**Kick-off: folding camera quadcopter**

Our toy-brand customer wants a camera quadcopter that a beginner can carry in a coat pocket and fly indoors or in a garden on a dry, calm day. It sells on its looks, so the body should resemble a sports car with two working headlights and no wires showing. Plan for 200,000 a year.

Needs:
- Folded, with battery and propellers fitted: inside 150 x 100 x 60 mm. Open, with propellers turning: inside a 300 mm square.
- Flying mass 100 g.
- One 3.7 V lithium cell, 18 W in hover, 0.15 h (9 minutes) of hover on a charge.
- Full thrust at least 1.25 times the flying weight at 3.7 V.
- Two cameras. The nose camera can be set anywhere from level to straight down and stays there. The second looks down, for holding position.
- A landing on one leg with 10 N leaves no damage.
- The battery comes out without tools. It charges through a micro-USB B socket from a 5 V port that gives 500 mA.
- The owner can replace a broken blade with one small key.
- Clip-on propeller guards will follow as an accessory and need somewhere to fix.

Factory cost should stay under 10 US dollars for the aircraft with its battery, without handset and box. The customer sells on price, so anything that adds a motor, a metal part or a minute of assembly has to earn its place.

We have what a toy firm of our size usually has: a tool room, presses for plastics, painting and pad printing, ultrasonic welding, small machining, board assembly and hand assembly lines. Regular suppliers cover stampings, springs, die castings, turned and headed parts, small motors, cells, cable sets, rubber, foam and packaging.

Please come back with a layout, the drive and the folding scheme first. Those three settle most of the tooling.

# The design

**What the pocket and the cell allow**

I start with hover, because mass, power and time all meet there. My first sum of the pieces gives about 114 g, not 100 g, so I size the drive for 114 g: 28.5 g, or 0.28 N, at each rotor. The ideal power is T^1.5/√(2ρA). With a 100 mm rotor that is 1.1 W; with a 55 mm one it is 2.0 W. Small plastic propellers reach perhaps half the ideal, so four small ones would take about 16 W at their shafts alone and break the 18 W limit. I take 100 mm. The rotor axes stand 148 mm apart in front, 160 mm behind and 145 mm lengthwise, which makes the open craft 260 x 245 mm.

A fixed 100 mm propeller doesn't fold well. On a front pod folded back to 35 mm behind the middle it would stick out 80 mm to the side if turned crosswise, and reach 85 mm if turned lengthwise; with the nose camera 79 mm ahead, the length becomes 164 mm. So each rotor gets two blades on pivots, which spin opens.

The arms could fold side by side at one level. Half the body (16 mm), an arm (10.6 mm) and a pod's radius (9.8 mm) put the outer rotor axis at 36 mm, and its stowed blade reaches 50.7 mm. That is 101 mm across before any clearance. I stack them instead: the rear arms fold first, 115° forward, and the front arms fold 120° back above them. The rear hubs end 26.8 mm above the ground and the front pods begin at 27.0 mm. Long front legs and short rear stubs stand on one floor.

**A motor that lies down**

Brushless motors need four controllers, which the cost aim rules out. An 8 x 16 mm brushed coreless motor gives 0.54 mN m per ampere. A rotor needs an estimated 2.6 mN m in hover, so direct drive would take 2.6/0.54 = 4.8 A in each motor and turn 8.5 W into heat in its 0.37 ohm winding. A 4:1 gear stage brings that to about 1.5 A.

Standing upright, can and pinion are 19.3 mm tall, and the stacked arms have no such height to give: the pod measures 14.6 mm to the top of its bearing insert. So the motor lies in the arm, under vent slots. Its 9-tooth pinion turns a 36-tooth crown wheel of module 0.3.

At full thrust a rotor takes 3.7 mN m at 9,500 rpm. Through the gears the motor gives it 3.5 mN m continuously and 4.6 mN m at the 2.5 A that the flight board allows, so full thrust is for bursts. I expect 40 g of lift from each rotor there.

Lift pulls the wheel away from the pinion, so the whole path matters: hub plate, centre screw, shaft, wheel hub, lower bush, bearing carrier, arm cover, and the hook and screws that hold the cover to the arm. The teeth overlap by 0.59 mm. Half the 0.1 mm end float and the hook's 0.15 mm of room leave about 0.4 mm.

The shaft is headed from steel wire, hardened, and ground to 1.48 mm for bought bronze bushes of 1.5 mm. Wheel and carrier are acetal, which runs dry; the pinion is PA6, the blades PP.

**Hinges that carry wires**

A steel pin is the obvious hinge, but it fills the axis, and the motor leads would have to pass outside. I mould the posts on the arm and its cover. The upper one has a 2.8 mm bore, and two 0.8 mm leads pass through it, so folding only twists them. Body halves trap the posts, which saves pins and clips.

With 10 N under a rear leg, the moment is 10 x 71.5 = 715 N mm. The posts work 9.9 mm apart, so each takes 72 N, or 72/(5.1 x 3.2) = 4.4 MPa on the upper post's projected area. The ear under that post is the weaker place, so it is 2 mm thick with gussets.

Moulded spring fingers click into notches at both ends of the fold. I estimate 50 to 80 mN m to release an arm, against 4.6 mN m of rotor reaction. Separate wire springs would do the same for more parts and handling.

**Body, cameras and battery**

The body splits into chassis, top shell and belly cover, all ABS with walls of about 1.1 mm. At 200,000 a year every plastic piece is injection moulded. That asks for 0.7 to 1° of draft on most walls, 3° where mould halves close against each other, and fillets, mostly of 0.5 mm, where the floors of chassis, belly cover and arms run into their walls. Left and right arms need their own moulds, while carriers, hubs and drum caps are common.

A servo for the nose camera costs money and mass, and the memo only asks that the angle can be set. The camera turns by hand on two trunnions between moulded stops at 0 and 90°. An O-ring of 1 mm section sits in a 0.8 mm gap on each side; I estimate 7 mN m of friction. The ribbon's loop is 46 mm long, and looking down takes 39 mm.

The cell is 8.5 x 25 x 40 mm, 750 mAh. It sits far back, to balance the nose camera. Its case slides out rearward once its moulded latch is pressed, and also holds the protection, fuse and charger. The cell's room is 9.5 mm high, for swelling. The connector carries 15 A; the craft draws 10.4 A at most.

The flight board lies under the button and the video module in the belly. The motor leads end in keyed plugs, so an arm can be replaced without soldering.

**Building it**

Carrier, bushes, shaft, wheel and collar go together first, then each motor and this spindle into the arm, under a hooked and screwed cover, whose hook then gets a dab of thick ABS cement through the hole under its catch. Flight board, lamp board and grille go into the chassis. It is turned over for the battery connector, nose camera, rear arms and belly cover, then upright for the front arms, button and top shell. Hubs and blades follow, and the battery slides in last. Three screws with 0.9 mm hexagon sockets hold each hub plate, so one key changes a blade.

**Against the memo**

- Folded size: met, 128 x 88 x 53 mm with the blades stowed, against 150 x 100 x 60 mm. Open size: met, 260 x 245 mm in a 300 mm square.
- Mass: missed. I estimate 114 g against 100 g. Taking out 14 g means thinner walls in nearly every moulding and a fresh sum for the 10 N landing, so I ask the customer: must it be 100 g, or will 114 g do?
- Hover power: 4.8 A x 3.7 V = 17.8 W, on the limit. Time: 0.75 Ah/4.8 A = 9.4 minutes, if the whole capacity can be used. Both to be tested.
- Thrust: 4 x 40/114 = 1.4 times the weight on paper; to be tested.
- Cameras: the 0 to 90° range and the downward view are met. Holding the angle is to be tested.
- 10 N on one leg: to be tested. I estimate that a hinge starts to yield at 13 N.
- Battery without tools: met by layout; the latch's force is to be tested. Charging: met, 270 mA of the port's 500 mA.
- Blade change with one key: met.
- Sports car looks: bonnet, grille, gills and haunches are drawn; the likeness is for the customer to judge. Headlights: not shown yet. Two clear lenses lie over windows above the lamp board, but its LEDs aren't in the model; their place and the light that reaches the lenses must be worked out. No wires showing: missed. The nose camera's ribbon crosses to the hull in the open, under the nose, and can be seen from below and from the sides. The belly cover must reach forward under the ribbon and up both sides of it, with the loop's room worked out again. When the camera looks down, the ribbon rises into the 3 mm gap between the camera's drums and the nose, so that gap must be screened too. The motor leads can still be glimpsed at a slant from below, through the openings that the arms fold in: the front ones over the chassis's rim, the rear ones under the roof of their hinge housings. Both places need screens that leave the arms and the leads their way. Open gills in the body's sides would show the leads too, and so would the rear pair of each arm's six vent slots, which reaches 2.4 mm past the motor. Gills and rear pair are therefore blind. The heat of motors and flight board, with the openings left, is to be tested.
- Guards: each pod has a slotted lug; the fit waits for the guards.
- Cost: not costed. Pieces, bought parts and assembly must be priced against the 10 US dollars. Brushed motors, hand tilt, and moulded hinges, detents and latch serve it.

Some weak spots stay open. A fall from table height straight onto one leg can still break it; I ask the customer whether it must survive that. The gears are open to grit, so the bearing carrier's windows and the arm's vents need a fine mesh. Play in the hinges lets each arm tilt a little, and the stacked arms have only 0.2 mm between them where a front arm passes a rear hub, so they can rub as they fold: 0.12 mm of play in its hinge lets a rear pod rise 0.12 x 71.5/9.9 = 0.9 mm. A front pod can sink another 0.12 x 66/11.9 = 0.7 mm. Moulded hinges can't fit closely enough to cure that, so the front arms must sit at least 1.5 mm higher. The crown wheel depends on the cover's hook: unlatched, the cover would let the wheel rise out of mesh. In flight that would drop the craft on whoever is below, so the hook is cemented into its catch; a worn motor therefore costs a whole arm, which the customer has yet to agree to.

The model below doesn't hide the ribbon yet, nor the motor leads from every side. That, the other changes named here and the customer's answers, on mass above all, must come before its release.

design.py (build123d, millimetres) builds the pieces and their assembly, and ends with product, the parts list, where each made piece names the folder of its shop programs. Its other words: bodies: what moves as one, the first standing still; joins: how the copies of a body hold; joints: a tree, each at 0 in the pose drawn; after: joints that move first; holds_by: the pair that keeps a setting, or hand, or load; stops: copies that meet at the end of a range; couples: gears, screws, belts and cables; followers: pushed along until they touch; cables: drawn only; order: each copy with the way it comes from, and how far; show: about six seconds of the product at work; comes_out: pulls right out; limbs: a latch, tab or flap that bends as part of its piece; yearly: how many are made in a year; spec: the ratings, loads, sizes and flows of such a product; drives: what moves each axis; tools: tool points with their payload; balances: it walks, flies, swims or balances. Part 1 of 3:

FILE: design.py
"""Folding dual-camera quadcopter. The nose points to -Y; the craft's left side is +X."""

import math
from collections import namedtuple
from functools import cache

from build123d import *


ADD, CUT, KEEP = Mode.ADD, Mode.SUBTRACT, Mode.INTERSECT
FAIR = "fair"  # marks a point of an outline that lies on a smooth curve
SIDES = (1, -1)

# Mouldings
WALL = 1.1
RIB = 1.0
DRAFT = math.tan(math.radians(1))
DEEP_DRAFT = math.tan(math.radians(0.7))
SHUT = math.tan(math.radians(3))  # lean of the faces along which the halves of a mould close
STUB_HOLE_D = 1.8  # takes the gate's stub of a piece that is cemented over it
ROOT_R = 0.5  # inside corners, and the roots of bosses and ribs
PLAY = 0.25  # on the diameter of a moulded pivot
GAP = 0.1
LEAD_IN = 0.35

# Tapping screws and their bosses
Screw = namedtuple("Screw", "d length head head_h pilot clear boss well")
BODY_SCREW = Screw(1.7, 5, 3.2, 1.4, 1.3, 2.0, 3.5, 3.5)
FAR_SCREW = BODY_SCREW._replace(clear=2.2, well=3.7)  # far from the spigots, its holes leave room for unequal shrinkage
ARM_SCREW = Screw(1.4, 4, 2.7, 1.15, 1.1, 1.6, 3.1, 3.0)
SPIGOT, SPIGOT_SLOT = 1.2, 0.3  # the two bosses beside a pair of hinges locate the other half: how deep they sit, and how much longer than wide the right seat is
SEAM_TAB_Y, BELLY_TAB_Y = -2, -20  # tabs that keep the long walls flush at the seams

# Levels of the body
SEAM_Z = 40.5  # top shell on chassis
DECK_Z = 30.7  # underside of the deck
DECK_TOP = DECK_Z + RIB
CHIN_Z = 34.2  # underside of the nose
CHIN_RAMP = (-56, -48)
BELLY_SEAM_Z = 17.5
BELLY_Z = 9
KEEL_Z, KEEL_HALF = 1.9, 13.6
WAIST = 16
HAUNCH = 16.5
HAUNCH_Y = 14
HULL_Y = -40
TAIL_Y = 42

# Top shell: crown heights along the centre line, and half outlines from the nose backward
CROWN_START, CROWN_STEP = -76, 12
CROWN = (45.0, 48.6, 51.0, 52.3, 52.8, 52.6, 51.9, 50.8, 49.5, 48.1, 46.6)
CROWN_R = 75
NOSE = [(0, -70.8, FAIR), (12.5, -67.8, FAIR), (20.5, -60.5, FAIR), (23.7, -51, FAIR)]
SHOULDER = [*NOSE, (25.7, -39.3, FAIR), (26.8, -29.5), (11.6, -8)]
CABIN = [(WAIST, -24), (WAIST, 18)]
TAIL = [(HAUNCH, 33), (12.8, 40.8)]
TUNNEL_END = [(HAUNCH, 38), (15.5, TAIL_Y), (15.5, TAIL_Y + 4)]  # it is cut off at the mouth
STEP_OUT = [(WAIST, HAUNCH_Y + 1), (HAUNCH, HAUNCH_Y + 2)]
ROOM_BACK = [*STEP_OUT, *TAIL]
HAUNCHES = [(11, 8.6), (14.5, 8.6), (HAUNCH, HAUNCH_Y), *TAIL]
# Upper edge of the bevel round the roof, and its run for each millimetre of drop
BONNET_EDGE = [(0, -68, FAIR), (11.4, -65.6, FAIR), (17.2, -59.8, FAIR), (20.8, -52, FAIR), (22.3, -41, FAIR), (23, -29.5, FAIR), (22, -18, FAIR), (19, -4)]
BONNET_RUN = (0.65, 0.65, 0.7, 0.65, 0.85, 1.1, 1.1, 1.1)
TAIL_EDGE = [(13, 4), (14.2, 23.5), (12.8, 32.2), (0, 32.8, FAIR)]
TAIL_RUN = (0.7, 0.65, 0.6, 1.3)
SCOOP = Plane(origin=(13.9, -0.5, 47.6), x_dir=(0, 1, -0.08), z_dir=(1, 0.056, 0.7))
SCOOP_PANEL = (17, 5.6, 1.0)
SCOOP_BAR = (11, 2.2, 0.8)
CREASE = [(5.8, -62, -0.15), (8.7, -54, 0.5), (11.2, -46, 0.8), (13, -38, 0.75), (13.2, -30, 0.4), (12.2, -22, -0.15)]  # x, y, height
INLAY = [(13.3, -57.6), (14.3, -57.2), (16.3, -50), (20.3, -30.4, 3), (14.3, -13.7), (12.4, -11.1), (12.4, -17), (17.7, -32.2, 3), (14.9, -50)]
INLAY_SUNK, INLAY_FLOOR = 0.1, 1.05
INLAY_PEG, INLAY_PEG_D, INLAY_PEG_Z = (15.7, -22), 1.4, 47.6  # the gate's stub lies on this peg, inside the shell
LAMP = [(11.2, -65.5, 0.6), (12.6, -67.0, 0.6), (20.4, -59.6, 1), (22.6, -52.4, 0.9), (20.2, -52.2, 1.5), (12.9, -60.4, 2)]
LAMP_MOUTH, LAMP_MOUTH_Z = [LAMP[0], (14.2, -68.7, 0.6), (22.4, -60.9, 1), (25, -52.6, 0.9), *LAMP[4:]], 49.5  # the pocket's outer wall leans out, so that its rim is blunt
LAMP_WINDOW = [(13, -64.6, 0.5), (20, -59.2, 0.5), (20.4, -54.2, 0.5), (13.9, -60.9, 0.5)]
LENS_GATE = (19.4, -58.9)  # its stub hangs in the window
LAMP_SILL_Z, LENS_SUNK, LENS_FLOOR = 43.7, 0.3, 1.4
LENS_FIELD, FIELD_SUNK = [(12.1, -65.1, 0.4), (13, -65.5, 0.5), (19.4, -59.2, 0.8), (21.2, -53, 0.4), (20, -53.2, 0.8), (13.3, -60.8, 1.5)], 0.05
BONNET_SEAM, BONNET_SEAM_DEEP = [(12.5, -61), (13.1, -61.2), (14.2, -57), (13.6, -56.8)], 0.35  # from the inlay's tip to the headlight
RECESS = [(0, 8.6), (4.4, 8.2), (7.7, 4), (8.2, 4.2), (8.1, 12.8), (9.3, 17.5), (9.2, 21.8), (6.3, 24.4)]
RECESS_FLOOR = Plane(origin=(0, 0, 50), x_dir=(1, 0, 0), z_dir=(0, 0.11, 1))
TAB_W, TAB_Y, TAB_TONGUE, TAB_Z = 10, (23.4, 26.6), (7, 20.4), (47.1, 48.5, 49.1)
TAB_PEGS, TAB_PEG_D = [(-2.8, 24.9), (2.8, 24.9)], 1.5
GILL_Y, GILL_W, GILL_Z = (19, 27), 2.2, (35.5, 43.6)
BUTTON_AT, BUTTON_D, BUTTON_TOP = (0, -9.3), 10.1, 52.1
BUTTON_COLLAR_Z, BUTTON_TRAVEL, BUTTON_LIFT = 48.5, 0.25, 0.4  # the button rests on its switch, BUTTON_LIFT short of its collar
BUTTON_FLANGE_Z = BUTTON_COLLAR_Z - BUTTON_LIFT
BUTTON_SLEEVE_D, BUTTON_SLEEVE_Z = 8.7, 37.8  # its sleeve stands over the switch until the shell is on
SHELL_SCREWS, SHELL_BOSS_Z = [(19, -44.2), (9.5, 29)], 39

GRILLE_Z, GRILLE_END_Y, GRILLE_SUNK = 36, -57.2, 1.3
SLAT_PITCH, SLAT_W, SLAT_H, SLAT_LEAN, SLATS = 2.0, 0.95, 0.45, 3.0, 17

# Arms. Each is drawn with its rotor axis on the origin, the pod's underside at z = 0 and the hinge toward -X.
# It folds until its pod or leg lies beside the body.
Arm = namedtuple("Arm", "hinge heading fold length level pod_r lug_r lug_angle slot flare under ear top step ramp leg pivot foot girder way face root finger shelf")
FRONT = Arm(hinge=(21.5, -30.5), heading=-38, fold=120, length=66, level=27, pod_r=9.8, lug_r=10.8, lug_angle=36, slot=9.4,
            flare=6.0, under=4.8, ear=12.6, top=13.2, step=8, ramp=(7, 11.5), leg=(10.4, 5.6), pivot=4.0, foot=4.2, girder=2.4,
            way=-128, face=WAIST, root=27.5, finger=2.1, shelf=DECK_TOP)
REAR = Arm(hinge=(19, 36.5), heading=31, fold=-115, length=71.5, level=4.7, pod_r=9.0, lug_r=10.7, lug_angle=16, slot=3.6,
           flare=5.6, under=0.8, ear=7.4, top=10.3, step=10.4, ramp=(10.4, 11.6), leg=(5, 4.6), pivot=3.2, foot=3.4, girder=1.5,
           way=-80, face=KEEL_HALF, root=KEEL_Z + 1.75, finger=1.8, shelf=KEEL_Z + WALL)
ARM_HALF, ARM_WALL, TONGUE_WALL = 5.3, 1.0, 1.15
EAR_R, EAR_T = 4.6, 2  # the cover is thicker over the tongue, where it carries the upper post
HINGE_OFFSET = EAR_R - ARM_HALF  # the tongue is flush with the arm's front face
LEDGE_Z = 9.2
CAP_R, CAP_BORE, CAP_MOUTH, CAP_Z = 8.6, 7.55, 6.8, (11.4, 12, 13.9)
SLOT, SLOT_X, SLOT_PITCH, SLOT_Y = (4.1, 2.1), -18.4, 5.7, 2.15
SLOT_SUNK = 0.4  # depth of the blind pair over the motor's leads
LUG_FOOT_Z, LUG_STEP_Z, LUG_SLOT_Z, LUG_SLOT_DEEP, LUG_HOLE, LUG_HOLE_D = 1.2, 3, (6, 7.5), 0.5, (4, 4.5), 1
UPPER_POST_D, LOWER_POST_D, POST_CORE_D, HINGE_PLAY, HINGE_WALL = 5.1, 4.9, 2.4, 0.12, 1.3  # at the posts' tips; posts and bores have the same draft
LEAD_BORE, LEAD_SLOT = 2.8, 2.2  # the slot of a hinge's socket points along the arm's way, across the line of the landing load
HOOK_X, HOOK_HALF, HOOK_END, HOOK_Z, BARB = (CAP_BORE, 8.65), 1.75, 1.5, (0.3, 1.7), 0.5  # the hook narrows toward its end, and is bent by 1.1 % as it snaps in
BARB_ROOM = 0.15  # between barb and catch, so that every hook snaps home; it holds the crown wheel in mesh against the thrust
BARB_Z = HOOK_Z[1] - BARB_ROOM
# The detents have flanks of 45 degrees. A finger presses with 2 N in its notch and 7 to 8 N on the crest, where it is bent by 1 %; the arm lets go at 50 to 80 mN m
NOTCH, PRELOAD, NOSE_HALF, NOSE_TIP_R, NOSE_H = 0.6, 0.25, 1.0, 0.25, 1.5
FINGER_HALF, FINGER_END, FINGER_TIP, FINGER_ROOM, FLOOR_SPRING_X, SLIT = 2.8, 2.45, 1.3, 2.8, 8.7, 1.0  # half widths in the middle and at the end
HEEL_LIP, STOP_R = (8, 1.4), 6.6
BULGE = [(13.8, 27.1), (19.5, 27.1, 4), (24.6, 32, 7), (24.6, 41, 7), (20.2, 47.8, 3), (13.8, 47.8, 2.5)]
LOWER_BULGE = [(12.8, BULGE[0][1]), *BULGE[1:-1], (12.8, *BULGE[-1][1:])]
BULGE_Z, BULGE_TOP = REAR.level + REAR.ear + 0.15, ((HAUNCH, 19.1), (25.3, 16.7))

# Rotor drive, in the arm's frame: the motor lies under the slots and turns a crown wheel in the pod
MOTOR_D, MOTOR_L, MOTOR_SHAFT_D, MOTOR_X, MOTOR_Z = 8, 16, 1.0, -7.7, 5.1
MOTOR_LIMIT = 2.5  # amperes, held by the flight board
SADDLE_X = (MOTOR_X - 1.9, SLOT_X - SLOT_PITCH / 2)
MOTOR_SEAT_D = MOTOR_D - 0.04  # arm and cover clamp the can
MODULE, PINION_TEETH, WHEEL_TEETH, PRESSURE_ANGLE, SHIFT, BACKLASH = 0.3, 9, 36, 20, 0.3, 0.1
RATIO = WHEEL_TEETH / PINION_TEETH
PINION_X, PINION_L = -7.2, 2.8
PINION_TIP_R, PINION_ROOT_R, PINION_BORE = 1.74, 1.05, 0.96  # pressed on the motor's plain shaft: damp and warm, it still carries 8 mN m
WHEEL_R, WHEEL_TIP_Z, WHEEL_ROOT_Z = (5.2, 6.1), MOTOR_Z + 1.15, MOTOR_Z + 1.85
WHEEL_WEB, WHEEL_HUB_D, WHEEL_HUB_Z = 0.9, 3.8, (5.0, 8.35)  # the wheel is pressed on against a 0.1 feeler, which sets the end float
WHEEL_HOLES, WHEEL_HOLE_R, WHEEL_PIP_D = 5, 3.55, 1  # the wheel is fed through a pip between two holes, clear of its thrust face
COLLAR_D, COLLAR_L = 3.4, 2.0
JOURNAL_D, KNURL_D, SHAFT_END_Z, NECK = 1.48, 1.4, 2.6, 0.2
HEAD_D, HEAD_FLATS, HEAD_Z, HEAD_PLAY = 3.2, 2.6, (14.75, 16.4, 19.2), 0.12
TAP_DEPTH, TAP_DRILL_DEPTH, TAP_DRILL = 2.7, 3.3, 1.25
BUSH_BORE, BUSH_D, BUSH_L, BUSH_FLANGE = 1.5, 3.0, 2.0, (3.8, 0.4)
SLEEVE_D, SLEEVE_Z = 5.0, (8.8, 14.3)
CARRIER_Z, CARRIER_SEAT_Z, CARRIER_DECK_Z = (7.4, 14.6), 8.4, (12.2, 13.2)
SEAT_ANGLES = (45, 135, 225, 315)

# Propellers
HUB_W, PIVOT_R, PIVOT_D, HUB_POST_D = 7.2, 6.5, 3.1, 5.6
HUB_Z = (15.4, 16.9, 18.1, 20.6, 22.1)  # neck, lower plate, its top, upper plate, its top
EYE_R, EYE_H, EYE_PAD = 3.5, 2.3, 3.2
GATE_FLAT = 0.4  # on the eye's back: it keeps the gate's stub off the hub's post
DIMPLE_X, DIMPLE_D = 5, 1
BLADE_L = 43.5
BLADE_PLAN = [(2.5, -2.6), (4.6, -3.0), (10.6, -8.2, 7), (BLADE_L, -3.6, 1.2), (BLADE_L, 2.6, 2.4), (9.4, 5.4, 9), (4.6, 3.0), (2.5, 2.6)]
# Blade sections: x, trailing end, leading end, pitch angle, camber over chord, thickness. The plan is cut from them.
BLADE_ROWS = [(-4, -5, 5, 0, 0, 1.4), (2, -5, 5, 3, 0.01, 1.4), (8, -8, 5.8, 20, 0.055, 1.3), (14, -8.4, 5.6, 23, 0.065, 1.15), (20, -7.4, 5, 20.5, 0.065, 1.05),
              (26, -6.5, 4.5, 18, 0.065, 1), (32, -5.7, 4, 16, 0.065, 0.95), (38, -4.9, 3.5, 14.5, 0.065, 0.9), (44, -4, 3, 13, 0.065, 0.85)]
BLADE_EDGE = 0.55
BLADE_DROOP, DROOP_FROM = 3, 8  # at rest the play in the hub lets the tips sink a millimetre more; spin lifts them
BLADE_SWING = 180 - math.degrees(math.asin((EYE_R + HUB_POST_D / 2) / PIVOT_R))
PIVOT_SCREW, CENTRE_SCREW = (1.4, 4.5, 2.6), (1.6, 5, 3.0)  # thread, length, countersunk head
HEX_KEY = 0.9

# Nose camera. Its halves are drawn with the tilt axis on X and the line of sight along +Z.
TILT_AT = (0, -66.5, 23)
CAMERA_W, CAMERA_H, CAMERA_R = 21.8, 17.2, 4
CAMERA_KNEE, CAMERA_FACE, CAMERA_TAPER, CAMERA_BACK = 6.3, 11.4, 0.3, 8.2
BEZEL_H, BEZEL_W, BEZEL_INSET, WINDOW_Z, LENS_X, LENS_D = 1.45, 1.05, 0.65, (0.3, 1.35), -4.9, 6.2
BEZEL_SEAT = CAMERA_TAPER + WALL - BEZEL_INSET  # the bezel is a plate whose back lies in the countersunk mouth of the housing
WINDOW_GATE = (6.5, 0)  # on the window's back
MODULE_W, MODULE_H, RIBBON_W = 8, 3.5, 6
DRUM_R, DRUM_X, DRUM_BORE_R = 8.1, (11.7, 18.6), 6.9
DRUM_CAP_R, DRUM_CAP_X = 5.8, 20.8
TRUNNION_D, TRUNNION_BORE, SHOULDER_D, PLUG_L = 3.6, 1.6, 5.8, 2.4
FRICTION_RING = (3.5, 1)  # O-ring 3.5 x 1 in 50 Shore silicone, stretched over the trunnion, greased and squeezed by a fifth: about 7 mN m
BRACKET_X, BRACKET_END_Y, BRACKET_Z = (12.6, 18), -49, (16.5, 30)
BRACKET_SCREW, BRACKET_PLATE, STOP_BAR_W, STOP_BAR_H = (10.2, -52.4), (6.4, 1.6), 1.8, 2

# Battery. It lies far back, so that the craft balances between its rotors; its end is the grip
PACK_HALF, PACK_Y, PACK_Z, PACK_SEAM_Z, PACK_PLAY = 14.1, (-13, 49), (19, 30.5), 27.2, 0.2
CELL, CELL_Y = (25, 40, 8.5), 27.4  # its room is 26.1 x 41.5 x 9.5: for the pouch's tolerance, its tape and a tenth of swelling
PARTITION_Y = CELL_Y - CELL[1] / 2 - 1
LATCH_HALF, LATCH_Y, LATCH_T, LATCH_GAP, LATCH_LIFT = 6, (26, 48.4), 1.5, (1.35, 2.3), 5
LATCH_SILL_Z, LATCH_BARB, LATCH_PLAY = 15.4, 0.75, 0.4
PACK_BOARD, PACK_BOARD_AT = (25, 17), (0, PACK_Y[0] + 9.7, PACK_Z[0] + 2.2)
PACK_POSTS, CHARGER_AT, CHARGE_LAMP_AT = [(-10.5, -10), (5.8, 3.4)], (8.2, -7.9), (7.9, -10.5)
CONTACT, CONTACT_EARS, BLADE_PITCH = (10, 4, 5), (12.4, 1.2), 5  # two-pole blade connector
USB, USB_Y = (5.6, 7.5, 2.6), PACK_Y[0] + 11.9  # micro-USB B receptacle
THERMISTOR, THERMISTOR_X, THERMISTOR_Z = (4.6, 0.6, 3), -8.6, 25.4  # taped to the cell's end, far from the charger

# Boards
BOARD_T, BOARD_R, BOARD_HOLE_D = 0.8, 1, 1.8
FLIGHT_BOARD, FLIGHT_BOARD_AT = (27, 46), (0, -4, 35)
FLIGHT_HOLES = [(-10.5, -24), (10.5, 16), (10.5, -24), (-10.5, 16)]  # two screws, two pegs
MOTOR_SOCKETS = {"front": (10.6, -17), "rear": (10.6, 9)}
LAMP_SOCKET, VIDEO_SOCKET, SUPPLY_PADS, ANTENNA_PAD, BAROMETER_AT = (-4.6, -17), (3.6, -17), (2.3, -24.4), (-4.5, 17), (9.6, -6)
Header = namedtuple("Header", "pitch poles length depth height mated")
MOTOR_HEADER = Header(2.5, 2, 7.5, 3.8, 6, 8.1)  # JST EH
LAMP_HEADER, VIDEO_HEADER = Header(1.25, 2, 4.25, 3.2, 4.2, 5.4), Header(1.25, 4, 6.75, 3.2, 4.2, 5.4)  # Molex PicoBlade
SWITCH_W, SWITCH_H = 6, (3.5, 5)
LAMP_BOARD, LAMP_BOARD_AT, LED_X = (36, 7), (0, -56.6, 39.4), 16
LAMP_SCREW, LAMP_PEG_X, LAMP_PADS = LAMP_BOARD_AT[:2], 12, (-6, -55.4)
CELL_PADS, THERMISTOR_PADS_Y, LEAD_PAD_PITCH = (2.3, PACK_Y[0] + 16), PACK_Y[0] + 16.5, 3.6
VIDEO_BOARD, VIDEO_BOARD_AT, VIDEO_SCREWS = (22, 26), (0, 12.5, 13.7), [(-8.3, 2.2), (8.3, 22.8)]
DOWN_CAMERA_Y, BELLY_SCREW, DRIVER_HOLE_D = -24, (9.6, HULL_Y + 7.5), 4
REAR_LEAD_AT, LEAD_GROOVE = (14.8, 23), 1.9
RAIL_X, RAIL_Y, RAMP = (9.2, 7.3), ((PACK_Y[0], -3), (31.5, TAIL_Y - WALL / 2)), math.tan(math.radians(16))
VENT, VENT_PITCH, VENT_Y = (1.4, 12), 3, 10.5
PEG_D, FOAM = 1.7, (6, 6, 3)
LEAD_D, MOTOR_LEAD_D, SUPPLY_LEAD_D = 0.68, 0.8, 1.3  # 30, 26 and 20 AWG, thin-walled


# ---------------------------------------------------------------- sketches and features

def polar(r, angle):
    return r * math.cos(math.radians(angle)), r * math.sin(math.radians(angle))


def flip(points, side=-1):
    return [(side * p[0], *p[1:]) for p in points]


def pair(*points):
    """The places on both sides of the craft."""
    return [*points, *flip(points)]


def whole(half):
    """A symmetric outline from its left half."""
    return [*half, *flip([p for p in reversed(half) if p[0]])]


def box(x0, x1, y0, y1, r=0):
    return [(x, y, r) for x, y in ((x0, y0), (x1, y0), (x1, y1), (x0, y1))]


def contour(points, inset=0.0):
    """The edges of a closed outline, in order. A point is a corner (x, y), a rounded corner (x, y, r) or lies on a curve (x, y, FAIR). inset: one size, or one a point."""
    count, spots = len(points), [Vector(*p[:2]) for p in points]
    marks = [p[2] if len(p) > 2 else 0 for p in points]
    insets = inset if isinstance(inset, list) else [inset] * count
    turn = math.copysign(1, sum(spots[k - 1].cross(spots[k]).Z for k in range(count)))
    corners = []
    for k, spot in enumerate(spots):
        before, after = (spot - spots[k - 1]).normalized(), (spots[(k + 1) % count] - spot).normalized()
        inward = Vector(0, 0, turn).cross(before + after)
        spot += insets[k] * (inward.normalized() if marks[k] == FAIR else inward / (1 + before.dot(after)))
        if marks[k] in (0, FAIR):
            corners.append([spot])
            continue
        half = math.acos(before.dot(after)) / 2
        r = max(marks[k] - insets[k] * math.copysign(1, turn * before.cross(after).Z), 0.2)
        corners.append([spot - before * r * math.tan(half), spot + (after - before).normalized() * r * (1 / math.cos(half) - 1), spot + after * r * math.tan(half)])
    first = next(k for k in range(count) if marks[k] != FAIR)
    edges, run = [], [corners[first][-1]]
    for k in [(first + step) % count for step in range(1, count + 1)]:
        run.append(corners[k][0])
        if marks[k] != FAIR:
            edges.append(Edge.make_spline(run) if len(run) > 2 else Edge.make_line(*run))
            if len(corners[k]) == 3:
                edges.append(Edge.make_three_point_arc(*corners[k]))
            run = [corners[k][-1]]
    return edges


def outline(points, inset=0.0):
    """The outline as a sketch."""
    return Face(Wire(contour(points, inset)))


def flank(lower, upper):
    """The face between two matching edges: a true plane or cone where it is one."""
    a, b, c, d = lower @ 0, lower @ 1, upper @ 1, upper @ 0
    if lower.geom_type == GeomType.LINE and (b - a).normalized().cross((c - d).normalized()).length < 1e-9:
        return Face(Wire.make_polygon([a, b, c, d]))
    if lower.geom_type == GeomType.CIRCLE and (upper.arc_center - lower.arc_center).cross(lower.normal()).length < 1e-7:
        axis = (a - lower.arc_center).cross(lower % 0)
        return Face.revolve(Edge.make_line(a, d), math.degrees(lower.length / lower.radius), Axis(lower.arc_center, axis))
    return Face.make_surface_from_curves(lower, upper)


def ruled(points, *levels):
    rings = [[Pos(0, 0, z) * edge for edge in contour(points, inset)] for z, inset in levels]
    flanks = [flank(*edges) for rows in zip(rings, rings[1:]) for edges in zip(*rows)]
    return Solid(Shell([Face(Wire(rings[0])), *flanks, Face(Wire(rings[-1]))]))


def rise(points, *levels, mode=ADD, on=Plane.XY):
    """A ruled loft of an outline through levels (height, inset)."""
    add(on.location * ruled(points, *levels), mode=mode)


def pad(points, root, tip, mode=ADD, draft=DRAFT, inset=0.0, on=Plane.XY, both=False):
    """A rib, wall or pocket that has the outline's size at its tip and grows toward its root by the draft."""
    shapes = (points, flip(points)) if both else (points,)
    if draft:
        add([on.location * ruled(shape, (root, inset - draft * abs(tip - root)), (tip, inset)) for shape in shapes], mode=mode)
    else:
        extrude([on.offset(root) * outline(shape, inset) for shape in shapes], amount=tip - root, dir=on.z_dir, mode=mode)


def post(places, d, root, tip, mode=ADD, draft=DRAFT, on=Plane.XY):
    """Round bosses or cored holes of diameter d at the tip."""
    radii = (d / 2 + draft * abs(tip - root), d / 2)[::1 if tip > root else -1]
    with Locations(*[on.location * Location((x, y, (root + tip) / 2)) for x, y in places]):
        Cone(*radii, abs(tip - root), mode=mode) if draft else Cylinder(d / 2, abs(tip - root), mode=mode)


def across(profile, plane, mode=ADD, reach=100):
    """A side profile drawn right through the piece."""
    extrude(plane * outline(profile), amount=reach, both=True, mode=mode)


def turned(profile, mode=ADD, at=(0, 0)):
    """A profile (r, z) revolved about an upright axis."""
    revolve(Pos(*at) * (Plane.XZ * outline(profile)), Axis((*at, 0), (0, 0, 1)), mode=mode)


def nearest(among, place):
    return min(among, key=lambda edge: edge.distance_to(place))


def blend(*places):
    """Fillets the edges that pass nearest to these places."""
    fillet([nearest(edges(), place) for place in places], ROOT_R)


def hollow(points, mouth, floor, draft=DRAFT, inset=0.0, both=False):
    """A pocket whose walls run into its floor with a fillet."""
    for shape in (points, flip(points)) if both else (points,):
        with BuildPart(mode=Mode.PRIVATE) as room:
            pad(shape, mouth, floor, draft=draft, inset=inset)
            fillet(room.edges().group_by(Axis.Z)[0 if floor < mouth else -1], ROOT_R)
        add(room.part, mode=CUT)


def boss(places, d, floor, tip, draft=DRAFT):
    """Round bosses of diameter d at the tip, with a fillet at the floor that they stand on."""
    r, under = d / 2 + draft * abs(tip - floor), floor - math.copysign(0.6, tip - floor)
    for at in places:
        turned([(0, under), (r + ROOT_R + GAP, under), (r + ROOT_R + GAP, floor), (r, floor, ROOT_R), (d / 2, tip), (0, tip)], at=at)


def rib(points, floor, tip, draft=DRAFT, both=False):
    """A rib or block that has the outline's size at its tip, with a fillet at the floor that it stands on."""
    for shape in (points, flip(points)) if both else (points,):
        with BuildPart(mode=Mode.PRIVATE) as part:
            pad(shape, floor - math.copysign(0.6, tip - floor), floor, draft=0, inset=-ROOT_R - GAP - draft * abs(tip - floor))
            pad(shape, floor, tip, draft=draft)
            fillet([edge for face in part.faces() for wire in face.inner_wires() for edge in wire.edges()], ROOT_R)
        add(part.part)


def lead_in(places, d, mouth, way, mode=CUT):
    """The chamfer at the mouth of a bore that runs up (way 1) or down (way -1)."""
    post(places, d, mouth, mouth + way * LEAD_IN, mode, 1)


def spigot_seats(at, seat, mode=CUT):
    """Recesses for a pair of bosses of the other half. The left one is round; the right one is a slot that points at it."""
    (x, y), r = at, (BODY_SCREW.boss + GAP) / 2
    post([at], 2 * r, seat, seat + SPIGOT, mode, 0)
    lead_in([at], 2 * r, seat + SPIGOT, -1, mode)
    reach = r + SPIGOT_SLOT / 2
    rise(box(-x - reach, -x + reach, y - r, y + r, r - 0.01), (seat, 0), (seat + SPIGOT - LEAD_IN, 0), (seat + SPIGOT, -LEAD_IN), mode=mode)


def screw_well(places, screw, outside, seat, mode=CUT):
    """The bores of hollow towers that run from an outer face up to a boss of the other piece, with the screw's head sunk in them."""
    post(places, screw.well, outside - 1, seat - RIB, mode)
    post(places, screw.clear, seat - RIB, seat, mode, 0)


def seam_tabs(y, face, seam):
    """A tab on each side that stands over a seam, just inside the other half's wall."""
    for side in SIDES:
        rise(flip(box(face - RIB - GAP, face - GAP, y - RIB / 2, y + RIB / 2), side), (seam, 0), (seam + SPIGOT - LEAD_IN, 0), (seam + SPIGOT, 0.25))


def pilot(places, screw, mouth, way, depth=None):
    """Pilot holes for tapping screws, with a lead-in."""
    post(places, screw.pilot, mouth, mouth + way * (depth or screw.length - 0.3), CUT, 0)
    post(places, screw.pilot, mouth, mouth + way * 0.25, CUT, 0.8)


def handed(part, side):
    """The left piece as drawn, or its mirror image in the arm's or blade's middle plane."""
    return part if side > 0 else mirror(part, Plane.XZ, mode=Mode.PRIVATE)


def on_arm(arm, along, beside, turn=0):
    """A place in plan, measured from a left arm's hinge along and across the arm."""
    (ax, ay), (bx, by) = polar(along, arm.heading + turn), polar(beside, arm.heading + turn + 90)
    return arm.hinge[0] + ax + bx, arm.hinge[1] + ay + by


def on_way(arm, along, beside):
    """The same, along and across the way by which the leads leave the hinge."""
    return on_arm(arm, along, beside, arm.way - arm.heading)


SOCKET_BORE, SEAT_BORE = UPPER_POST_D + HINGE_PLAY, LOWER_POST_D + HINGE_PLAY
SOCKET_D, SEAT_D = SOCKET_BORE + 2 * HINGE_WALL + GAP, SEAT_BORE + 2 * RIB + 2 * GAP


def socket_bores(arm, mouth, top):
    """Bores for the upper posts with their lead-ins, and the slots for the motor leads."""
    end = arm.level + arm.ear + arm.pivot + GAP
    post(pair(arm.hinge), SOCKET_BORE, mouth, end, CUT, DEEP_DRAFT)
    post(pair(arm.hinge), SOCKET_BORE - 0.3, end, top, CUT, DEEP_DRAFT)
    lead_in(pair(arm.hinge), SOCKET_BORE + GAP / 2, mouth, 1)
    pad([on_way(arm, along, beside) for along, beside, _ in box(0, 4.6, -LEAD_SLOT / 2, LEAD_SLOT / 2)], mouth, top, CUT, DEEP_DRAFT, both=True)


# ---------------------------------------------------------------- top shell and its trim

def roof_z(x, y):
    row, t = divmod((y - CROWN_START) / CROWN_STEP, 1)
    a, b, c, d = (CROWN[min(max(int(row) + k, 0), len(CROWN) - 1)] for k in (-1, 0, 1, 2))
    return b + t * (c - a + t * (2 * a - 5 * b + 4 * c - d + t * (3 * (b - c) + d - a))) / 2 - x * x / (2 * CROWN_R)


@cache
def roof(depth):
    """All that lies at least depth under the crowned roof."""
    with BuildPart() as part:
        for k, z in enumerate(CROWN):
            edge = z - depth - 32 ** 2 / (2 * CROWN_R)
            with BuildSketch(Plane.XZ.offset(-CROWN_START - k * CROWN_STEP)):
                with BuildLine():
                    Bezier((-32, edge), (0, 2 * (z - depth) - edge), (32, edge))
                    Polyline((32, edge), (32, 25), (-32, 25), (-32, edge))
                make_face()
        loft()
    return part.part


@cache
def bevel(front, depth):
    """All that lies at least depth under the bevel round the bonnet or round the tail."""
    edge, runs = (BONNET_EDGE, BONNET_RUN) if front else (TAIL_EDGE, TAIL_RUN)
    rows = whole([(*p[:2], run) for p, run in zip(edge, runs)])
    with BuildPart() as part:
        rise(whole(edge), *[(z, [(z - roof_z(x, y)) * run + depth * math.hypot(1, run) for x, y, run in rows]) for z in (SEAM_Z - 3, 53.5)])
    return part.part


@cache
def bonnet(depth):
    with BuildPart() as part:
        add(bevel(True, depth))
        add(roof(depth), mode=KEEP)
    return part.part


@cache
def skin(depth):
    """The top shell as one solid, or the room that lies depth inside it."""
    levels = [(z, depth + (z - SEAM_Z) * DRAFT) for z in (SEAM_Z - (1 if depth else 0), 53.2)]
    with BuildPart() as shoulders:
        rise(whole(SHOULDER), *levels)
        add(bevel(True, depth), mode=KEEP)
    with BuildPart() as cabin:
        rise(whole(CABIN), *levels)
        for side in SIDES:
            pad(box(-40, 40, -20, 20), -depth, 20, CUT, 0, on=scoop_plane(side))
    with BuildPart() as part:
        rise(whole(HAUNCHES), *levels)
        add(bevel(False, depth), mode=KEEP)
        add(cabin.part)
        add(shoulders.part)
        add(roof(depth), mode=KEEP)
    return part.part


def scoop_plane(side):
    origin, along, normal = (flip([tuple(v)], side)[0] for v in (SCOOP.origin, SCOOP.x_dir, SCOOP.z_dir))
    return Plane(origin, along, normal)


def sunk(points, inset, floor, sill=SEAM_Z):
    """All over an outline that lies less than floor under the bonnet."""
    with BuildPart() as part:
        pad(points, sill, 56, draft=0, inset=inset)
        add(bonnet(floor), mode=CUT)
    return part.part


def lamp_pocket(side):
    with BuildPart() as part:
        loft([Pos(0, 0, LAMP_SILL_Z) * outline(flip(LAMP, side)), Pos(0, 0, LAMP_MOUTH_Z) * outline(flip(LAMP_MOUTH, side))], ruled=True)
        add(bonnet(LENS_FLOOR), mode=CUT)
    return part.part


def tab_outline():
    (tongue_w, tongue_y), (front, back) = TAB_TONGUE, TAB_Y
    return whole([(tongue_w / 2, tongue_y, 0.8), (tongue_w / 2, front), (TAB_W / 2, front), (TAB_W / 2, back)])


@cache
def shell_room(wall):
    """The inside of the top shell, which steps down behind each groove, pocket and recess."""
    with BuildPart() as part:
        add(skin(wall))
        with BuildPart(mode=CUT):
            for side in SIDES:
                add([sunk(flip(INLAY, side), -GAP - wall * 0.9, INLAY_FLOOR + wall * 0.9), sunk(flip(LAMP, side), -wall * 0.9, LENS_FLOOR + wall * 0.9, LAMP_SILL_Z - wall)])
            rise(whole(RECESS), (-wall, -wall * 0.5), (2.2, -wall * 0.5 - 2.2), on=RECESS_FLOOR)
            pad(box(-TAB_W / 2, TAB_W / 2, TAB_TONGUE[1], TAB_Y[1]), 52, TAB_Z[0] - wall, inset=-GAP - wall)
    return part.part


def gills(root, tip, grow=0.0, mode=CUT):
    """Blind gills: about 0.7 of the wall stays behind them and hides the leads."""
    for y in GILL_Y:
        pad(box(HAUNCH - 0.2, HAUNCH + 1.6, y - GILL_W / 2, y + GILL_W / 2), root, tip, mode, 0.04, -grow, both=True)


def make_top_shell():
    hinge_x, hinge_y = FRONT.hinge
    socket_z = FRONT.level + FRONT.ear + 0.15
    with BuildPart() as bosses:
        # Screw bosses, and the sockets of the front hinges. Each is ribbed to boss and wall, and a buttress takes the push of a landing
        post(pair(FRONT.hinge), SOCKET_D, 52, socket_z, draft=DEEP_DRAFT)
        for (x, y), width in ((SHELL_SCREWS[0], RIB), ((hinge_x + 4.4, hinge_y + 0.4), 2.6)):
            dx, dy = polar(width / 2, math.degrees(math.atan2(y - hinge_y, x - hinge_x)) + 90)
            pad([(hinge_x + dx, hinge_y + dy), (x + dx, y + dy), (x - dx, y - dy), (hinge_x - dx, hinge_y - dy)], 52, SEAM_Z + 1, draft=DEEP_DRAFT, both=True)
        buttress = [on_arm(FRONT, along, beside) for along, beside, _ in box(-4.6, -3, -RIB / 2, RIB / 2)]
        for side in SIDES:
            foot, head = flip(buttress, side), flip([on_arm(FRONT, along, beside) for along, beside, _ in box(-11, -3, -RIB / 2, RIB / 2)], side)
            loft([Pos(0, 0, SEAM_Z) * outline(foot), Pos(0, 0, 52) * outline(head, -0.14)])
        socket_bores(FRONT, socket_z, 52)
        post(pair(SHELL_SCREWS[0]), BODY_SCREW.boss, 52, SHELL_BOSS_Z)
        add(bonnet(WALL / 2), mode=KEEP)
        post(pair(SHELL_SCREWS[1]), BODY_SCREW.boss, roof_z(*SHELL_SCREWS[1]) - 0.6, SHELL_BOSS_Z)
        pilot(pair(*SHELL_SCREWS), BODY_SCREW, SHELL_BOSS_Z, 1)
        post(pair(*SHELL_SCREWS), 1.1, SHELL_BOSS_Z + 4, SHELL_BOSS_Z + 8, CUT)
        # Guide collar of the button, and the frames round the gills
        post([BUTTON_AT], BUTTON_D + PLAY + 2 * RIB, BUTTON_TOP - 0.6, BUTTON_COLLAR_Z)
        for side in SIDES:
            rise(flip(box(HAUNCH - 0.8, HAUNCH + 0.8, GILL_Y[0] - 3, GILL_Y[1] + 3), side), (SEAM_Z, 0), (GILL_Z[1] + 0.6, 0.1), (GILL_Z[1] + 1.5, 0.7))
    with BuildPart() as openings:
        # Inlay grooves, the seams that run on from them, and headlight pockets with their windows
        for side in SIDES:
            add([sunk(flip(INLAY, side), -GAP, INLAY_FLOOR), lamp_pocket(side), sunk(flip(BONNET_SEAM, side), 0, BONNET_SEAM_DEEP)])
        post(pair(INLAY_PEG), INLAY_PEG_D + 3 * GAP, INLAY_PEG_Z, 52, draft=0)
        post(pair(tuple(SCOOP.origin)[:2]), STUB_HOLE_D, SEAM_Z + 3, 52, draft=0)
        pad(LAMP_WINDOW, SEAM_Z + 1, 52, draft=0, both=True)
        # Rear deck: recess, seat of the tab, and the button's hole
        rise(whole(RECESS), (0, 0), (3, -2.1), on=RECESS_FLOOR)
        pad(tab_outline(), TAB_Z[0], 52, draft=0, inset=-GAP)
        post(TAB_PEGS, TAB_PEG_D + GAP, TAB_Z[0] - 2, TAB_Z[0], draft=0)
        post([BUTTON_AT], BUTTON_D + PLAY, BUTTON_COLLAR_Z, 53, draft=DEEP_DRAFT)
        lead_in([BUTTON_AT], BUTTON_D + PLAY + GAP, BUTTON_COLLAR_Z, 1, ADD)
        gills(SEAM_Z, GILL_Z[1], mode=ADD)
    with BuildPart() as creases:
        for side in SIDES:
            loft([Plane.XZ.offset(-y) * outline(flip([(u, roof_z(u, y) + lift) for u, lift in ((x / 4, -0.25), (x + 1, -0.25), (x - 0.5, h))], side)) for x, y, h in CREASE])
    with BuildPart() as part:
        add(skin(0))
        add(shell_room(WALL), mode=CUT)
        add([bosses.part, creases.part])
        add(openings.part, mode=CUT)
    return part.part


def make_inlay(side):
    with BuildPart() as part:
        add(sunk(flip(INLAY, side), 0, INLAY_FLOOR))
        add(roof(INLAY_SUNK), mode=KEEP)
        post(flip([INLAY_PEG], side), INLAY_PEG_D, roof_z(*INLAY_PEG) - INLAY_FLOOR / 2, INLAY_PEG_Z)
    return part.part


def make_lens(side):
    with BuildPart() as field:
        add(sunk(flip(LENS_FIELD, side), 0, (LENS_SUNK + LENS_FLOOR) / 2))
        add(bonnet(FIELD_SUNK), mode=KEEP)
    with BuildPart() as part:
        add(sunk(flip(LAMP, side), GAP, LENS_FLOOR, LAMP_SILL_Z))
        add(bonnet(LENS_SUNK), mode=KEEP)
        add(field.part)
    return part.part


def make_scoop_panel():
    (length, width, thick), (bar_l, bar_w, bar_h) = SCOOP_PANEL, SCOOP_BAR
    with BuildPart() as part:
        rise(box(-length / 2, length / 2, -width / 2, width / 2, 0.8), (0, 0), (thick, GAP))
        rise(box(-bar_l / 2 + 2, bar_l / 2 + 2, -bar_w / 2, bar_w / 2, 0.7), (thick, -0.2), (thick + bar_h, 0.3))
    return part.part


def make_top_tab():
    floor, tongue, bar = TAB_Z
    with BuildPart() as part:
        rise(tab_outline(), (floor, 0), (tongue, GAP))
        rise(box(-TAB_W / 2, TAB_W / 2, *TAB_Y), (tongue, GAP), (bar, 0.5))
        post(TAB_PEGS, TAB_PEG_D, floor, floor - 1.4, draft=0)
    return part.part


def make_button():
    r, foot = BUTTON_D / 2, FLIGHT_BOARD_AT[2] + BOARD_T + SWITCH_H[1]
    under, flange, sleeve = BUTTON_TOP - 1.3, BUTTON_FLANGE_Z - RIB, BUTTON_SLEEVE_D / 2
    with BuildPart() as part:
        turned([(0, foot), (1.2, foot), (1.4, under), (r - 1.15, under), (r - 1.05, flange), (sleeve - 0.1, flange - 1), (sleeve, BUTTON_SLEEVE_Z + LEAD_IN), (sleeve + 0.25, BUTTON_SLEEVE_Z),
                (sleeve + 0.95, BUTTON_SLEEVE_Z), (sleeve + 1.05, flange), (r + 1.1, flange), (r + 1.1, BUTTON_FLANGE_Z),
                (r, BUTTON_FLANGE_Z), (r - 0.05, BUTTON_TOP - 0.6), (r - 0.6, BUTTON_TOP), (0, BUTTON_TOP)])
        turned([(2.2, BUTTON_TOP), (2.4, BUTTON_TOP - 0.3), (2.8, BUTTON_TOP - 0.3), (3, BUTTON_TOP)], CUT)  # finger ring
    return part.part


# ---------------------------------------------------------------- chassis, grille and belly cover

def floor_profile(lift, top=50):
    """Side view of all above the underside of nose and deck, raised by lift."""
    front, back = (y + lift * 0.2 for y in CHIN_RAMP)
    return [(-90, CHIN_Z + lift), (front, CHIN_Z + lift), (back, DECK_Z + lift), (60, DECK_Z + lift), (60, top), (-90, top)]


def tub_outline(back):
    """Plan of the chassis above the deck. Its slanted wall is the open stop of the front arm."""
    pocket_y = FRONT.hinge[1] - EAR_R - 0.4
    return whole([*NOSE, on_arm(FRONT, 8.6, -EAR_R - 0.03), on_arm(FRONT, 2.2, -EAR_R - 0.03), (WAIST, pocket_y), *back])


def hull_outline(back):
    return whole([(WAIST, HULL_Y, 4.5), *back])


BULGE_SCREW = on_arm(REAR, 3.2, EAR_R + BODY_SCREW.well / 2 + RIB + 0.03)
CONTACT_Y = PACK_Y[0] - CONTACT[1] / 2
CONTACT_Z = PACK_BOARD_AT[2] + BOARD_T + CONTACT[2] / 2
LEAD_X, LEAD_Y = REAR_LEAD_AT
BULGE_SEAT_Z, GUIDE_X = BULGE_Z - SPIGOT, PACK_HALF + PACK_PLAY
# Ways that leads pass with their plugs on, and windows for lightness
DECK_HOLES = [whole([(6.8, -36, 1), (6.8, -29.8), (8.5, -29.8), (8.5, -19.5, 2)]),
              whole([(12, -5, 2), (12, 13, 1.5), (8, 13), (8, LEAD_Y - 2.4), (13.8, LEAD_Y - 2.4), (13.8, LEAD_Y - 0.85), (LEAD_X + 0.45, LEAD_Y - 0.85), (LEAD_X + 0.45, LEAD_Y + 0.85),
                     (13.8, LEAD_Y + 0.85), (13.8, LEAD_Y + 2.4), (5.6, LEAD_Y + 2.4), (5.6, 36, 2)])]


@cache
def upper_room(wall):
    with BuildPart() as part:
        rise(tub_outline(ROOM_BACK), (DECK_Z, wall + 0.1), (SEAM_Z + 1, wall - 0.04))
        across(floor_profile(wall / WALL * RIB), Plane.YZ, KEEP)
        floor = part.faces().filter_by(lambda face: face.normal_at().Z < -0.5)
        rim = [edge for edge in floor.edges() if abs(edge.center().X) > 1 or not CHIN_RAMP[0] - 1 < edge.center().Y < CHIN_RAMP[1] + 1]
        corners = [nearest(part.edges(), (*at, GRILLE_Z)) for at in pair(on_arm(FRONT, 8.6, -EAR_R), TAIL[1])]
        fillet(rim + corners, ROOT_R)
    return part.part


def tunnel_side():
    """Side view of the battery tunnel's walls. Both ends lean back toward the keel."""
    back = (DECK_TOP - KEEL_Z) * SHUT
    return [(HAUNCH_Y, DECK_TOP), (HAUNCH_Y + back, KEEL_Z), (TAIL_Y + back, KEEL_Z), (TAIL_Y, DECK_TOP)]


def ahead_of_mouth():
    """Side view of all under the deck's top and ahead of the tunnel's mouth."""
    return [(-90, DECK_TOP), (-90, KEEL_Z), *tunnel_side()[2:]]


@cache
def bulge(wall):
    """Upper half of the left rear hinge housing, or the room inside it."""
    (x0, z0), (x1, z1) = BULGE_TOP
    with BuildPart() as part:
        rise(BULGE, (BULGE_Z - bool(wall), wall), (z0 + 1, wall + 0.14))
        across([(10, 5), (x1, 5), (x1, z1 - wall), (x0, z0 - wall), (10, z0 - wall)], Plane.XZ, KEEP)
    return part.part


def wedge(apex, base):
    """Plan of a detent's nose or notch that points along +X."""
    return [(base, -NOSE_HALF), (apex - NOSE_HALF, -NOSE_HALF), (apex, 0, NOSE_TIP_R), (apex - NOSE_HALF, NOSE_HALF), (base, NOSE_HALF)]


NOTCH_R = EAR_R - NOTCH - NOSE_TIP_R * (math.sqrt(2) - 1)  # how far from the hinge the flanks of a notch meet


def detent_place(arm):
    """Where the flanks of the free nose meet, beside a left hinge, and the nose's top. The arm bends it back by PRELOAD."""
    return arm.hinge[0] - NOTCH_R + PRELOAD, arm.hinge[1], arm.level + arm.ear + GAP


def finger_face(arm):
    """Side view of a finger's outer face, from its root to the nose."""
    x, under = arm.face + GAP, detent_place(arm)[2] - NOSE_H
    return [(x, arm.root), (x + (under - arm.root) * DEEP_DRAFT, under)]


def finger_half(arm, z):
    """A finger widens from its end to its root."""
    return FINGER_END + (detent_place(arm)[2] - z) * SHUT


def finger_front(arm):
    """Front view of a finger, drawn on past its root."""
    _, y, top = detent_place(arm)
    return [(y + side * finger_half(arm, z), z) for side, z in ((-1, top), (-1, arm.root - 2), (1, arm.root - 2), (1, top))]


def detent_pocket(arm, mode):
    """The gap in wall and deck that each finger stands free in. Where it reaches under the deck it narrows faster."""
    (x, y, top), half, knee = detent_place(arm), FINGER_HALF + SLIT + 0.2, max(arm.root, arm.shelf - RIB)
    wider = (knee - arm.root) * SHUT
    levels = {arm.root: 0, knee: -wider, top + 1: -wider - (top + 1 - knee) * DEEP_DRAFT}
    for side in SIDES:
        rise(flip(box(arm.face - FINGER_ROOM, x - 0.08, y - half, y + half), side), *levels.items(), mode=mode)

def detent_window(arm, mode):
    """The way by which the mould reaches the underside of each nose. It widens from there down to the shelf."""
    (x, _, _), (root, nose), low = detent_place(arm), finger_face(arm), arm.root - 2
    edge = x - 0.09 + (nose[1] - arm.shelf) * SHUT
    with BuildPart(mode=Mode.PRIVATE) as window:
        across([(root[0], low), root, nose, (x - 0.09, nose[1]), (edge, arm.shelf), (edge + (arm.shelf - low) * DEEP_DRAFT, low)], Plane.XZ)
        across(finger_front(arm), Plane.YZ, KEEP)
    add([window.part, mirror(window.part, Plane.YZ, mode=Mode.PRIVATE)], mode=mode)


def detent_finger(arm):
    """A tapered spring finger beside each hinge, with a nose at its tip that has a lead-in for the arm."""
    (x, y, top), (root, nose) = detent_place(arm), finger_face(arm)
    detent_pocket(arm, CUT)
    detent_window(arm, CUT)
    with BuildPart(mode=Mode.PRIVATE) as finger:
        across([(root[0] - arm.finger, arm.root), root, nose, (nose[0], top), (nose[0] - FINGER_TIP, top)], Plane.XZ)
        across(finger_front(arm), Plane.YZ, KEEP)
        rise(wedge(x, nose[0] - 0.5), (nose[1], 0), (top - 0.3, 0), (top, 0.3), on=Plane((0, y, 0)))
    add([finger.part, mirror(finger.part, Plane.YZ, mode=Mode.PRIVATE)])


def fold_stop(arm, root):
    """The rib that the wall of a folded arm comes to rest on. A harder squeeze lays its pod or leg on the body."""
    x, y = on_arm(arm, STOP_R, math.copysign(EAR_R, arm.fold), arm.fold)
    pad(box(arm.face - 0.5, x - 0.01, y, y + math.copysign(1.2, arm.fold)), root, arm.level + arm.ear - EAR_T - 0.3, draft=DEEP_DRAFT, both=True)


def make_chassis():
    (hinge_x, hinge_y), rear_y, ceiling = FRONT.hinge, REAR.hinge[1], BULGE_TOP[0][1]
    board_z, lamp_z, lamp_y, (near, far) = FLIGHT_BOARD_AT[2], LAMP_BOARD_AT[2], LAMP_BOARD_AT[1], SHELL_SCREWS
    with BuildPart() as hull:
        # Lower hull with the battery tunnel and its mouth, and the rear hinge housings
        rise(hull_outline([(WAIST, HAUNCH_Y + 1)]), (BELLY_SEAM_Z, 0.05), (DECK_Z, -DEEP_DRAFT * (SEAM_Z - DECK_Z)))
        with BuildPart():
            pad(whole([(HAUNCH, HAUNCH_Y), *TUNNEL_END]), BELLY_SEAM_Z, DECK_TOP, draft=DEEP_DRAFT, inset=-DEEP_DRAFT * (SEAM_Z - DECK_TOP))
            across(tunnel_side(), Plane.YZ, KEEP)
        add([bulge(0), mirror(bulge(0), Plane.YZ, mode=Mode.PRIVATE)])
        with BuildPart(mode=CUT) as room:
            pad(hull_outline([*STEP_OUT, *TUNNEL_END]), BULGE_Z, DECK_Z, draft=DEEP_DRAFT, inset=WALL + 0.1)
            fillet(room.edges().group_by(Axis.Z)[-1], ROOT_R)
            across(ahead_of_mouth(), Plane.YZ, KEEP)
        for hole in DECK_HOLES:
            pad(hole, DECK_Z - ROOT_R, DECK_Z, CUT, 0)
        pad(box(-RIBBON_W / 2 - 1, RIBBON_W / 2 + 1, HULL_Y - 1, HULL_Y + 2), BELLY_SEAM_Z, BELLY_SEAM_Z + 2, CUT, 0)
        # Battery guides, ramped toward the mouth. Two of them hold a rear motor's leads between them, clear of the battery
        for y, wall in ((PACK_Y[0] + 5, WAIST - 0.9), (LEAD_Y + LEAD_GROOVE / 2, HAUNCH - 0.9)):
            pad([(wall, y), (GUIDE_X + GAP, y), (GUIDE_X + GAP, y + RIB), (wall, y + RIB + (wall - GUIDE_X - GAP) / RAMP)], DECK_Z, PACK_Z[0] + 3, draft=DEEP_DRAFT, both=True)
        pad(box(GUIDE_X + 0.3, HAUNCH - 0.3, LEAD_Y - LEAD_GROOVE / 2 - RIB, LEAD_Y - LEAD_GROOVE / 2), DECK_Z, PACK_Z[0] + 3, draft=DEEP_DRAFT, both=True)
        # The wall is thicker where the front detents are rooted, and up to the deck on both sides of them
        for side in SIDES:
            thick = WAIST - FRONT.finger
            across(flip([(thick - GAP, DECK_Z), (thick, FRONT.root - 1.5), (WAIST - 0.9, BELLY_SEAM_Z + 2), (WAIST - 0.5, BELLY_SEAM_Z + 2), (WAIST - 0.5, DECK_Z)], side), Plane.XZ.offset(-hinge_y), reach=FINGER_HALF + SLIT + 1.4)
        # Rear hinge sockets, which run up the tunnel's wall as ribs, and the bosses that locate the belly cover beside them
        add([bulge(WALL), mirror(bulge(WALL), Plane.YZ, mode=Mode.PRIVATE)], mode=CUT)
        with BuildPart(mode=CUT):
            pad(box(13, WAIST - 0.5, rear_y, TAIL_Y + 2), BULGE_Z, ceiling - WALL, both=True)
            across(ahead_of_mouth(), Plane.YZ, KEEP)
        with BuildPart(mode=Mode.PRIVATE) as within:
            add([bulge(WALL / 2), mirror(bulge(WALL / 2), Plane.YZ, mode=Mode.PRIVATE)])
            pad(box(13, WAIST - 0.2, rear_y - 4, rear_y + 4), BULGE_Z, DECK_Z, draft=0, both=True)
        with BuildPart():
            post(pair(REAR.hinge), SOCKET_D, DECK_Z, BULGE_Z, draft=DEEP_DRAFT)
            post(pair(BULGE_SCREW), BODY_SCREW.well + 1.2, ceiling, BULGE_Z)
            add(within.part, mode=KEEP)
            socket_bores(REAR, BULGE_Z, ceiling)
        post(pair(BULGE_SCREW), BODY_SCREW.boss, BULGE_Z, BULGE_SEAT_Z)
        pilot(pair(BULGE_SCREW), BODY_SCREW, BULGE_SEAT_Z, 1, BODY_SCREW.length + 1)
        # Bosses for the belly cover, and the bulkhead with the slot for the battery connector
        boss(pair(BELLY_SCREW), BODY_SCREW.boss, DECK_Z, BELLY_SEAM_Z, DEEP_DRAFT)
        pilot(pair(BELLY_SCREW), BODY_SCREW, BELLY_SEAM_Z, 1)
        half, front, back = CONTACT[0] / 2, CONTACT_Y - CONTACT[1] / 2, PACK_Y[0] - 0.15
        ear, ear_back = CONTACT_EARS[0] / 2 + 0.15, front + CONTACT_EARS[1] + 0.15
        pad([(half - 1, front - 0.15 - RIB), (ear + RIB, front - 0.15 - RIB), (ear + RIB, back - RIB), (WAIST - 0.4, back - RIB), (WAIST - 0.4, back), (half + 0.15, back),
             (half + 0.15, ear_back), (ear, ear_back), (ear, front - 0.15), (half - 1, front - 0.15)], DECK_Z, CONTACT_Z - CONTACT[2] / 2, draft=DEEP_DRAFT, both=True)
        pad(box(half - 0.8, ear + 0.5, front - 0.5, ear_back + 0.5), DECK_Z, CONTACT_Z + CONTACT[2] / 2, both=True)
    with BuildPart() as fittings:
        # Screw wells for the top shell, posts for the boards, bosses for the camera bracket, ribs behind the grille
        boss(pair(near), BODY_SCREW.well + 2 * RIB, DECK_TOP, SHELL_BOSS_Z + SPIGOT)
        boss(pair(far), FAR_SCREW.well + 2 * RIB, DECK_TOP, SHELL_BOSS_Z)
        pad(box(WAIST - WALL - RIB - GAP, WAIST - 0.5, SEAM_TAB_Y - RIB / 2, SEAM_TAB_Y + RIB / 2), DECK_Z + 0.5, SEAM_Z, draft=DEEP_DRAFT, both=True)
        seam_tabs(SEAM_TAB_Y, WAIST - WALL, SEAM_Z)
        boss(FLIGHT_HOLES, ARM_SCREW.boss, DECK_TOP, board_z)
        post(FLIGHT_HOLES[2:], PEG_D, board_z, board_z + 1.4, draft=0)
        boss([BUTTON_AT], ARM_SCREW.boss, DECK_TOP, board_z - 0.15)  # takes a hard press on the button
        boss([LAMP_SCREW, *pair((LAMP_PEG_X, lamp_y))], ARM_SCREW.boss, CHIN_Z + RIB, lamp_z)
        post(pair((LAMP_PEG_X, lamp_y)), PEG_D, lamp_z, lamp_z + 1.4, draft=0)
        pilot([LAMP_SCREW], ARM_SCREW, lamp_z, -1)
        post(pair(BRACKET_SCREW), BODY_SCREW.boss, CHIN_Z - 1.1, BRACKET_Z[1])
        post(pair(BRACKET_SCREW), BODY_SCREW.boss, CHIN_Z - 1.1, BRACKET_Z[1] + 5.8)
        with BuildPart():
            (x, y), reach = BRACKET_SCREW, BRACKET_PLATE[0] / 2 - GAP
            pad(box(x - WALL / 2, x + WALL / 2, y - reach, y + reach), CHIN_Z + 1, BRACKET_Z[1], both=True)
            across(floor_profile(RIB / 2), Plane.YZ, CUT)
        # Seats of the front arms' lower posts, each on two ribs
        seat_z, clear = FRONT.level + FRONT.under - FRONT.foot, FINGER_HALF + SLIT + 0.6
        post(pair(FRONT.hinge), SEAT_D, DECK_Z, seat_z, draft=DEEP_DRAFT)
        for side in SIDES:
            web = [(WAIST - 0.5, clear), (WAIST + 2.2, clear), (hinge_x + 1, SEAT_D / 2 - WALL - GAP), (hinge_x + 1.4, SEAT_D / 2 - 0.4), (WAIST + 2.6, clear + WALL), (WAIST - 0.5, clear + WALL)]
            pad([(x, hinge_y + side * y) for x, y in web], DECK_Z, seat_z, both=True)
        for x, y in ((5, -67.85), (14.6, -63.35)):
            pad(box(x - RIB / 2, x + RIB / 2, y, y + 2), CHIN_Z + 0.5, SEAM_Z - 2, both=True)
    with BuildPart() as openings:
        add(grille_opening())
        gills(SEAM_Z, GILL_Z[0], mode=ADD)
        for hole in DECK_HOLES:
            pad(hole, DECK_Z - 0.01, DECK_TOP + ROOT_R, draft=0)
        screw_well(pair(near), BODY_SCREW, DECK_Z, SHELL_BOSS_Z, ADD)
        screw_well(pair(far), FAR_SCREW, DECK_Z, SHELL_BOSS_Z, ADD)
        post(pair(BRACKET_SCREW), BODY_SCREW.pilot, BRACKET_Z[1], BRACKET_Z[1] + BODY_SCREW.length - 0.3, draft=0)
        spigot_seats(near, SHELL_BOSS_Z, ADD)
        post(pair(FRONT.hinge), SEAT_BORE, DECK_TOP, seat_z, draft=DEEP_DRAFT)
        lead_in(pair(FRONT.hinge), SEAT_BORE + GAP / 2, DECK_TOP, -1, ADD)
    with BuildPart() as part:
        # Tub above the deck, with the shelves, stops and detents of the front hinges
        pad(tub_outline([(WAIST, HAUNCH_Y), (HAUNCH, HAUNCH_Y), *TAIL]), DECK_Z, SEAM_Z, draft=DEEP_DRAFT)
        across(floor_profile(0), Plane.YZ, KEEP)
        pad([(WAIST - 0.5, hinge_y - 8), on_arm(FRONT, 5.6, -EAR_R - 1), (hinge_x + 5, hinge_y - 1, 3), (hinge_x + 3.6, hinge_y + 5, 4), (WAIST - 0.5, hinge_y + 8.4)], DECK_Z, DECK_TOP, draft=0, both=True)
        add(upper_room(WALL), mode=CUT)
        fold_stop(FRONT, DECK_Z)
        add([hull.part, fittings.part])
        add(openings.part, mode=CUT)
        detent_finger(FRONT)
        pilot(FLIGHT_HOLES[:2], ARM_SCREW, board_z, -1, board_z - DECK_Z)
        # Fillets at the hull's front, on both sides of the bulkhead, and where tail and hinge housings meet the tunnel
        blend((0, HULL_Y, DECK_Z))
        blend(*pair((WAIST - WALL, back, CONTACT_Z)))
        blend(*pair((WAIST - WALL, back - RIB, CONTACT_Z), (ear + RIB, back - RIB, CONTACT_Z), (ear + RIB, CONTACT_Y, DECK_Z)))
        blend(*pair((HAUNCH - 2, rear_y, DECK_TOP), (HAUNCH + 0.3, TAIL[0][1], ceiling)))
    return part.part


@cache
def grille_opening():
    with BuildPart() as part:
        pad(box(-30, 30, -75, GRILLE_END_Y), SEAM_Z + 1, GRILLE_Z, draft=0.05)
        pad(tub_outline(ROOM_BACK), CHIN_Z, SEAM_Z + 2, CUT, 0, 2)
    return part.part


def grille_band(outer, inner, low, high):
    with BuildPart() as part:
        pad(tub_outline(ROOM_BACK), low, high, draft=0, inset=outer)
        pad(tub_outline(ROOM_BACK), low, high, CUT, 0, inner)
    return part.part


def make_grille():
    low, high = CHIN_Z + RIB, SEAM_Z + 0.9
    with BuildPart() as slats:
        for k in range(SLATS):
            x = (k - (SLATS - 1) / 2) * SLAT_PITCH - SLAT_LEAN / 2
            pad([(x - SLAT_W / 2, GRILLE_Z + GAP), (x + SLAT_W / 2, GRILLE_Z + GAP), (x + SLAT_LEAN + SLAT_W / 2, SEAM_Z - GAP), (x + SLAT_LEAN - SLAT_W / 2, SEAM_Z - GAP)], 55, 75, draft=0, on=Plane.XZ)
        add(grille_band(GRILLE_SUNK - SLAT_H, GRILLE_SUNK + 0.5, low, high), mode=KEEP)
    with BuildPart() as part:
        rise(tub_outline(ROOM_BACK), (low, GRILLE_SUNK + 0.4), (low + 0.4, GRILLE_SUNK), (high, GRILLE_SUNK))  # bevelled for the chin's fillet
        pad(tub_outline(ROOM_BACK), low, high, CUT, 0, GRILLE_SUNK + RIB)
        pad(box(-30, 30, low + 0.1, high - 0.1), -GRILLE_END_Y - 1.2, 70, KEEP, DEEP_DRAFT, on=Plane.XZ)
        add(slats.part)
    return part.part
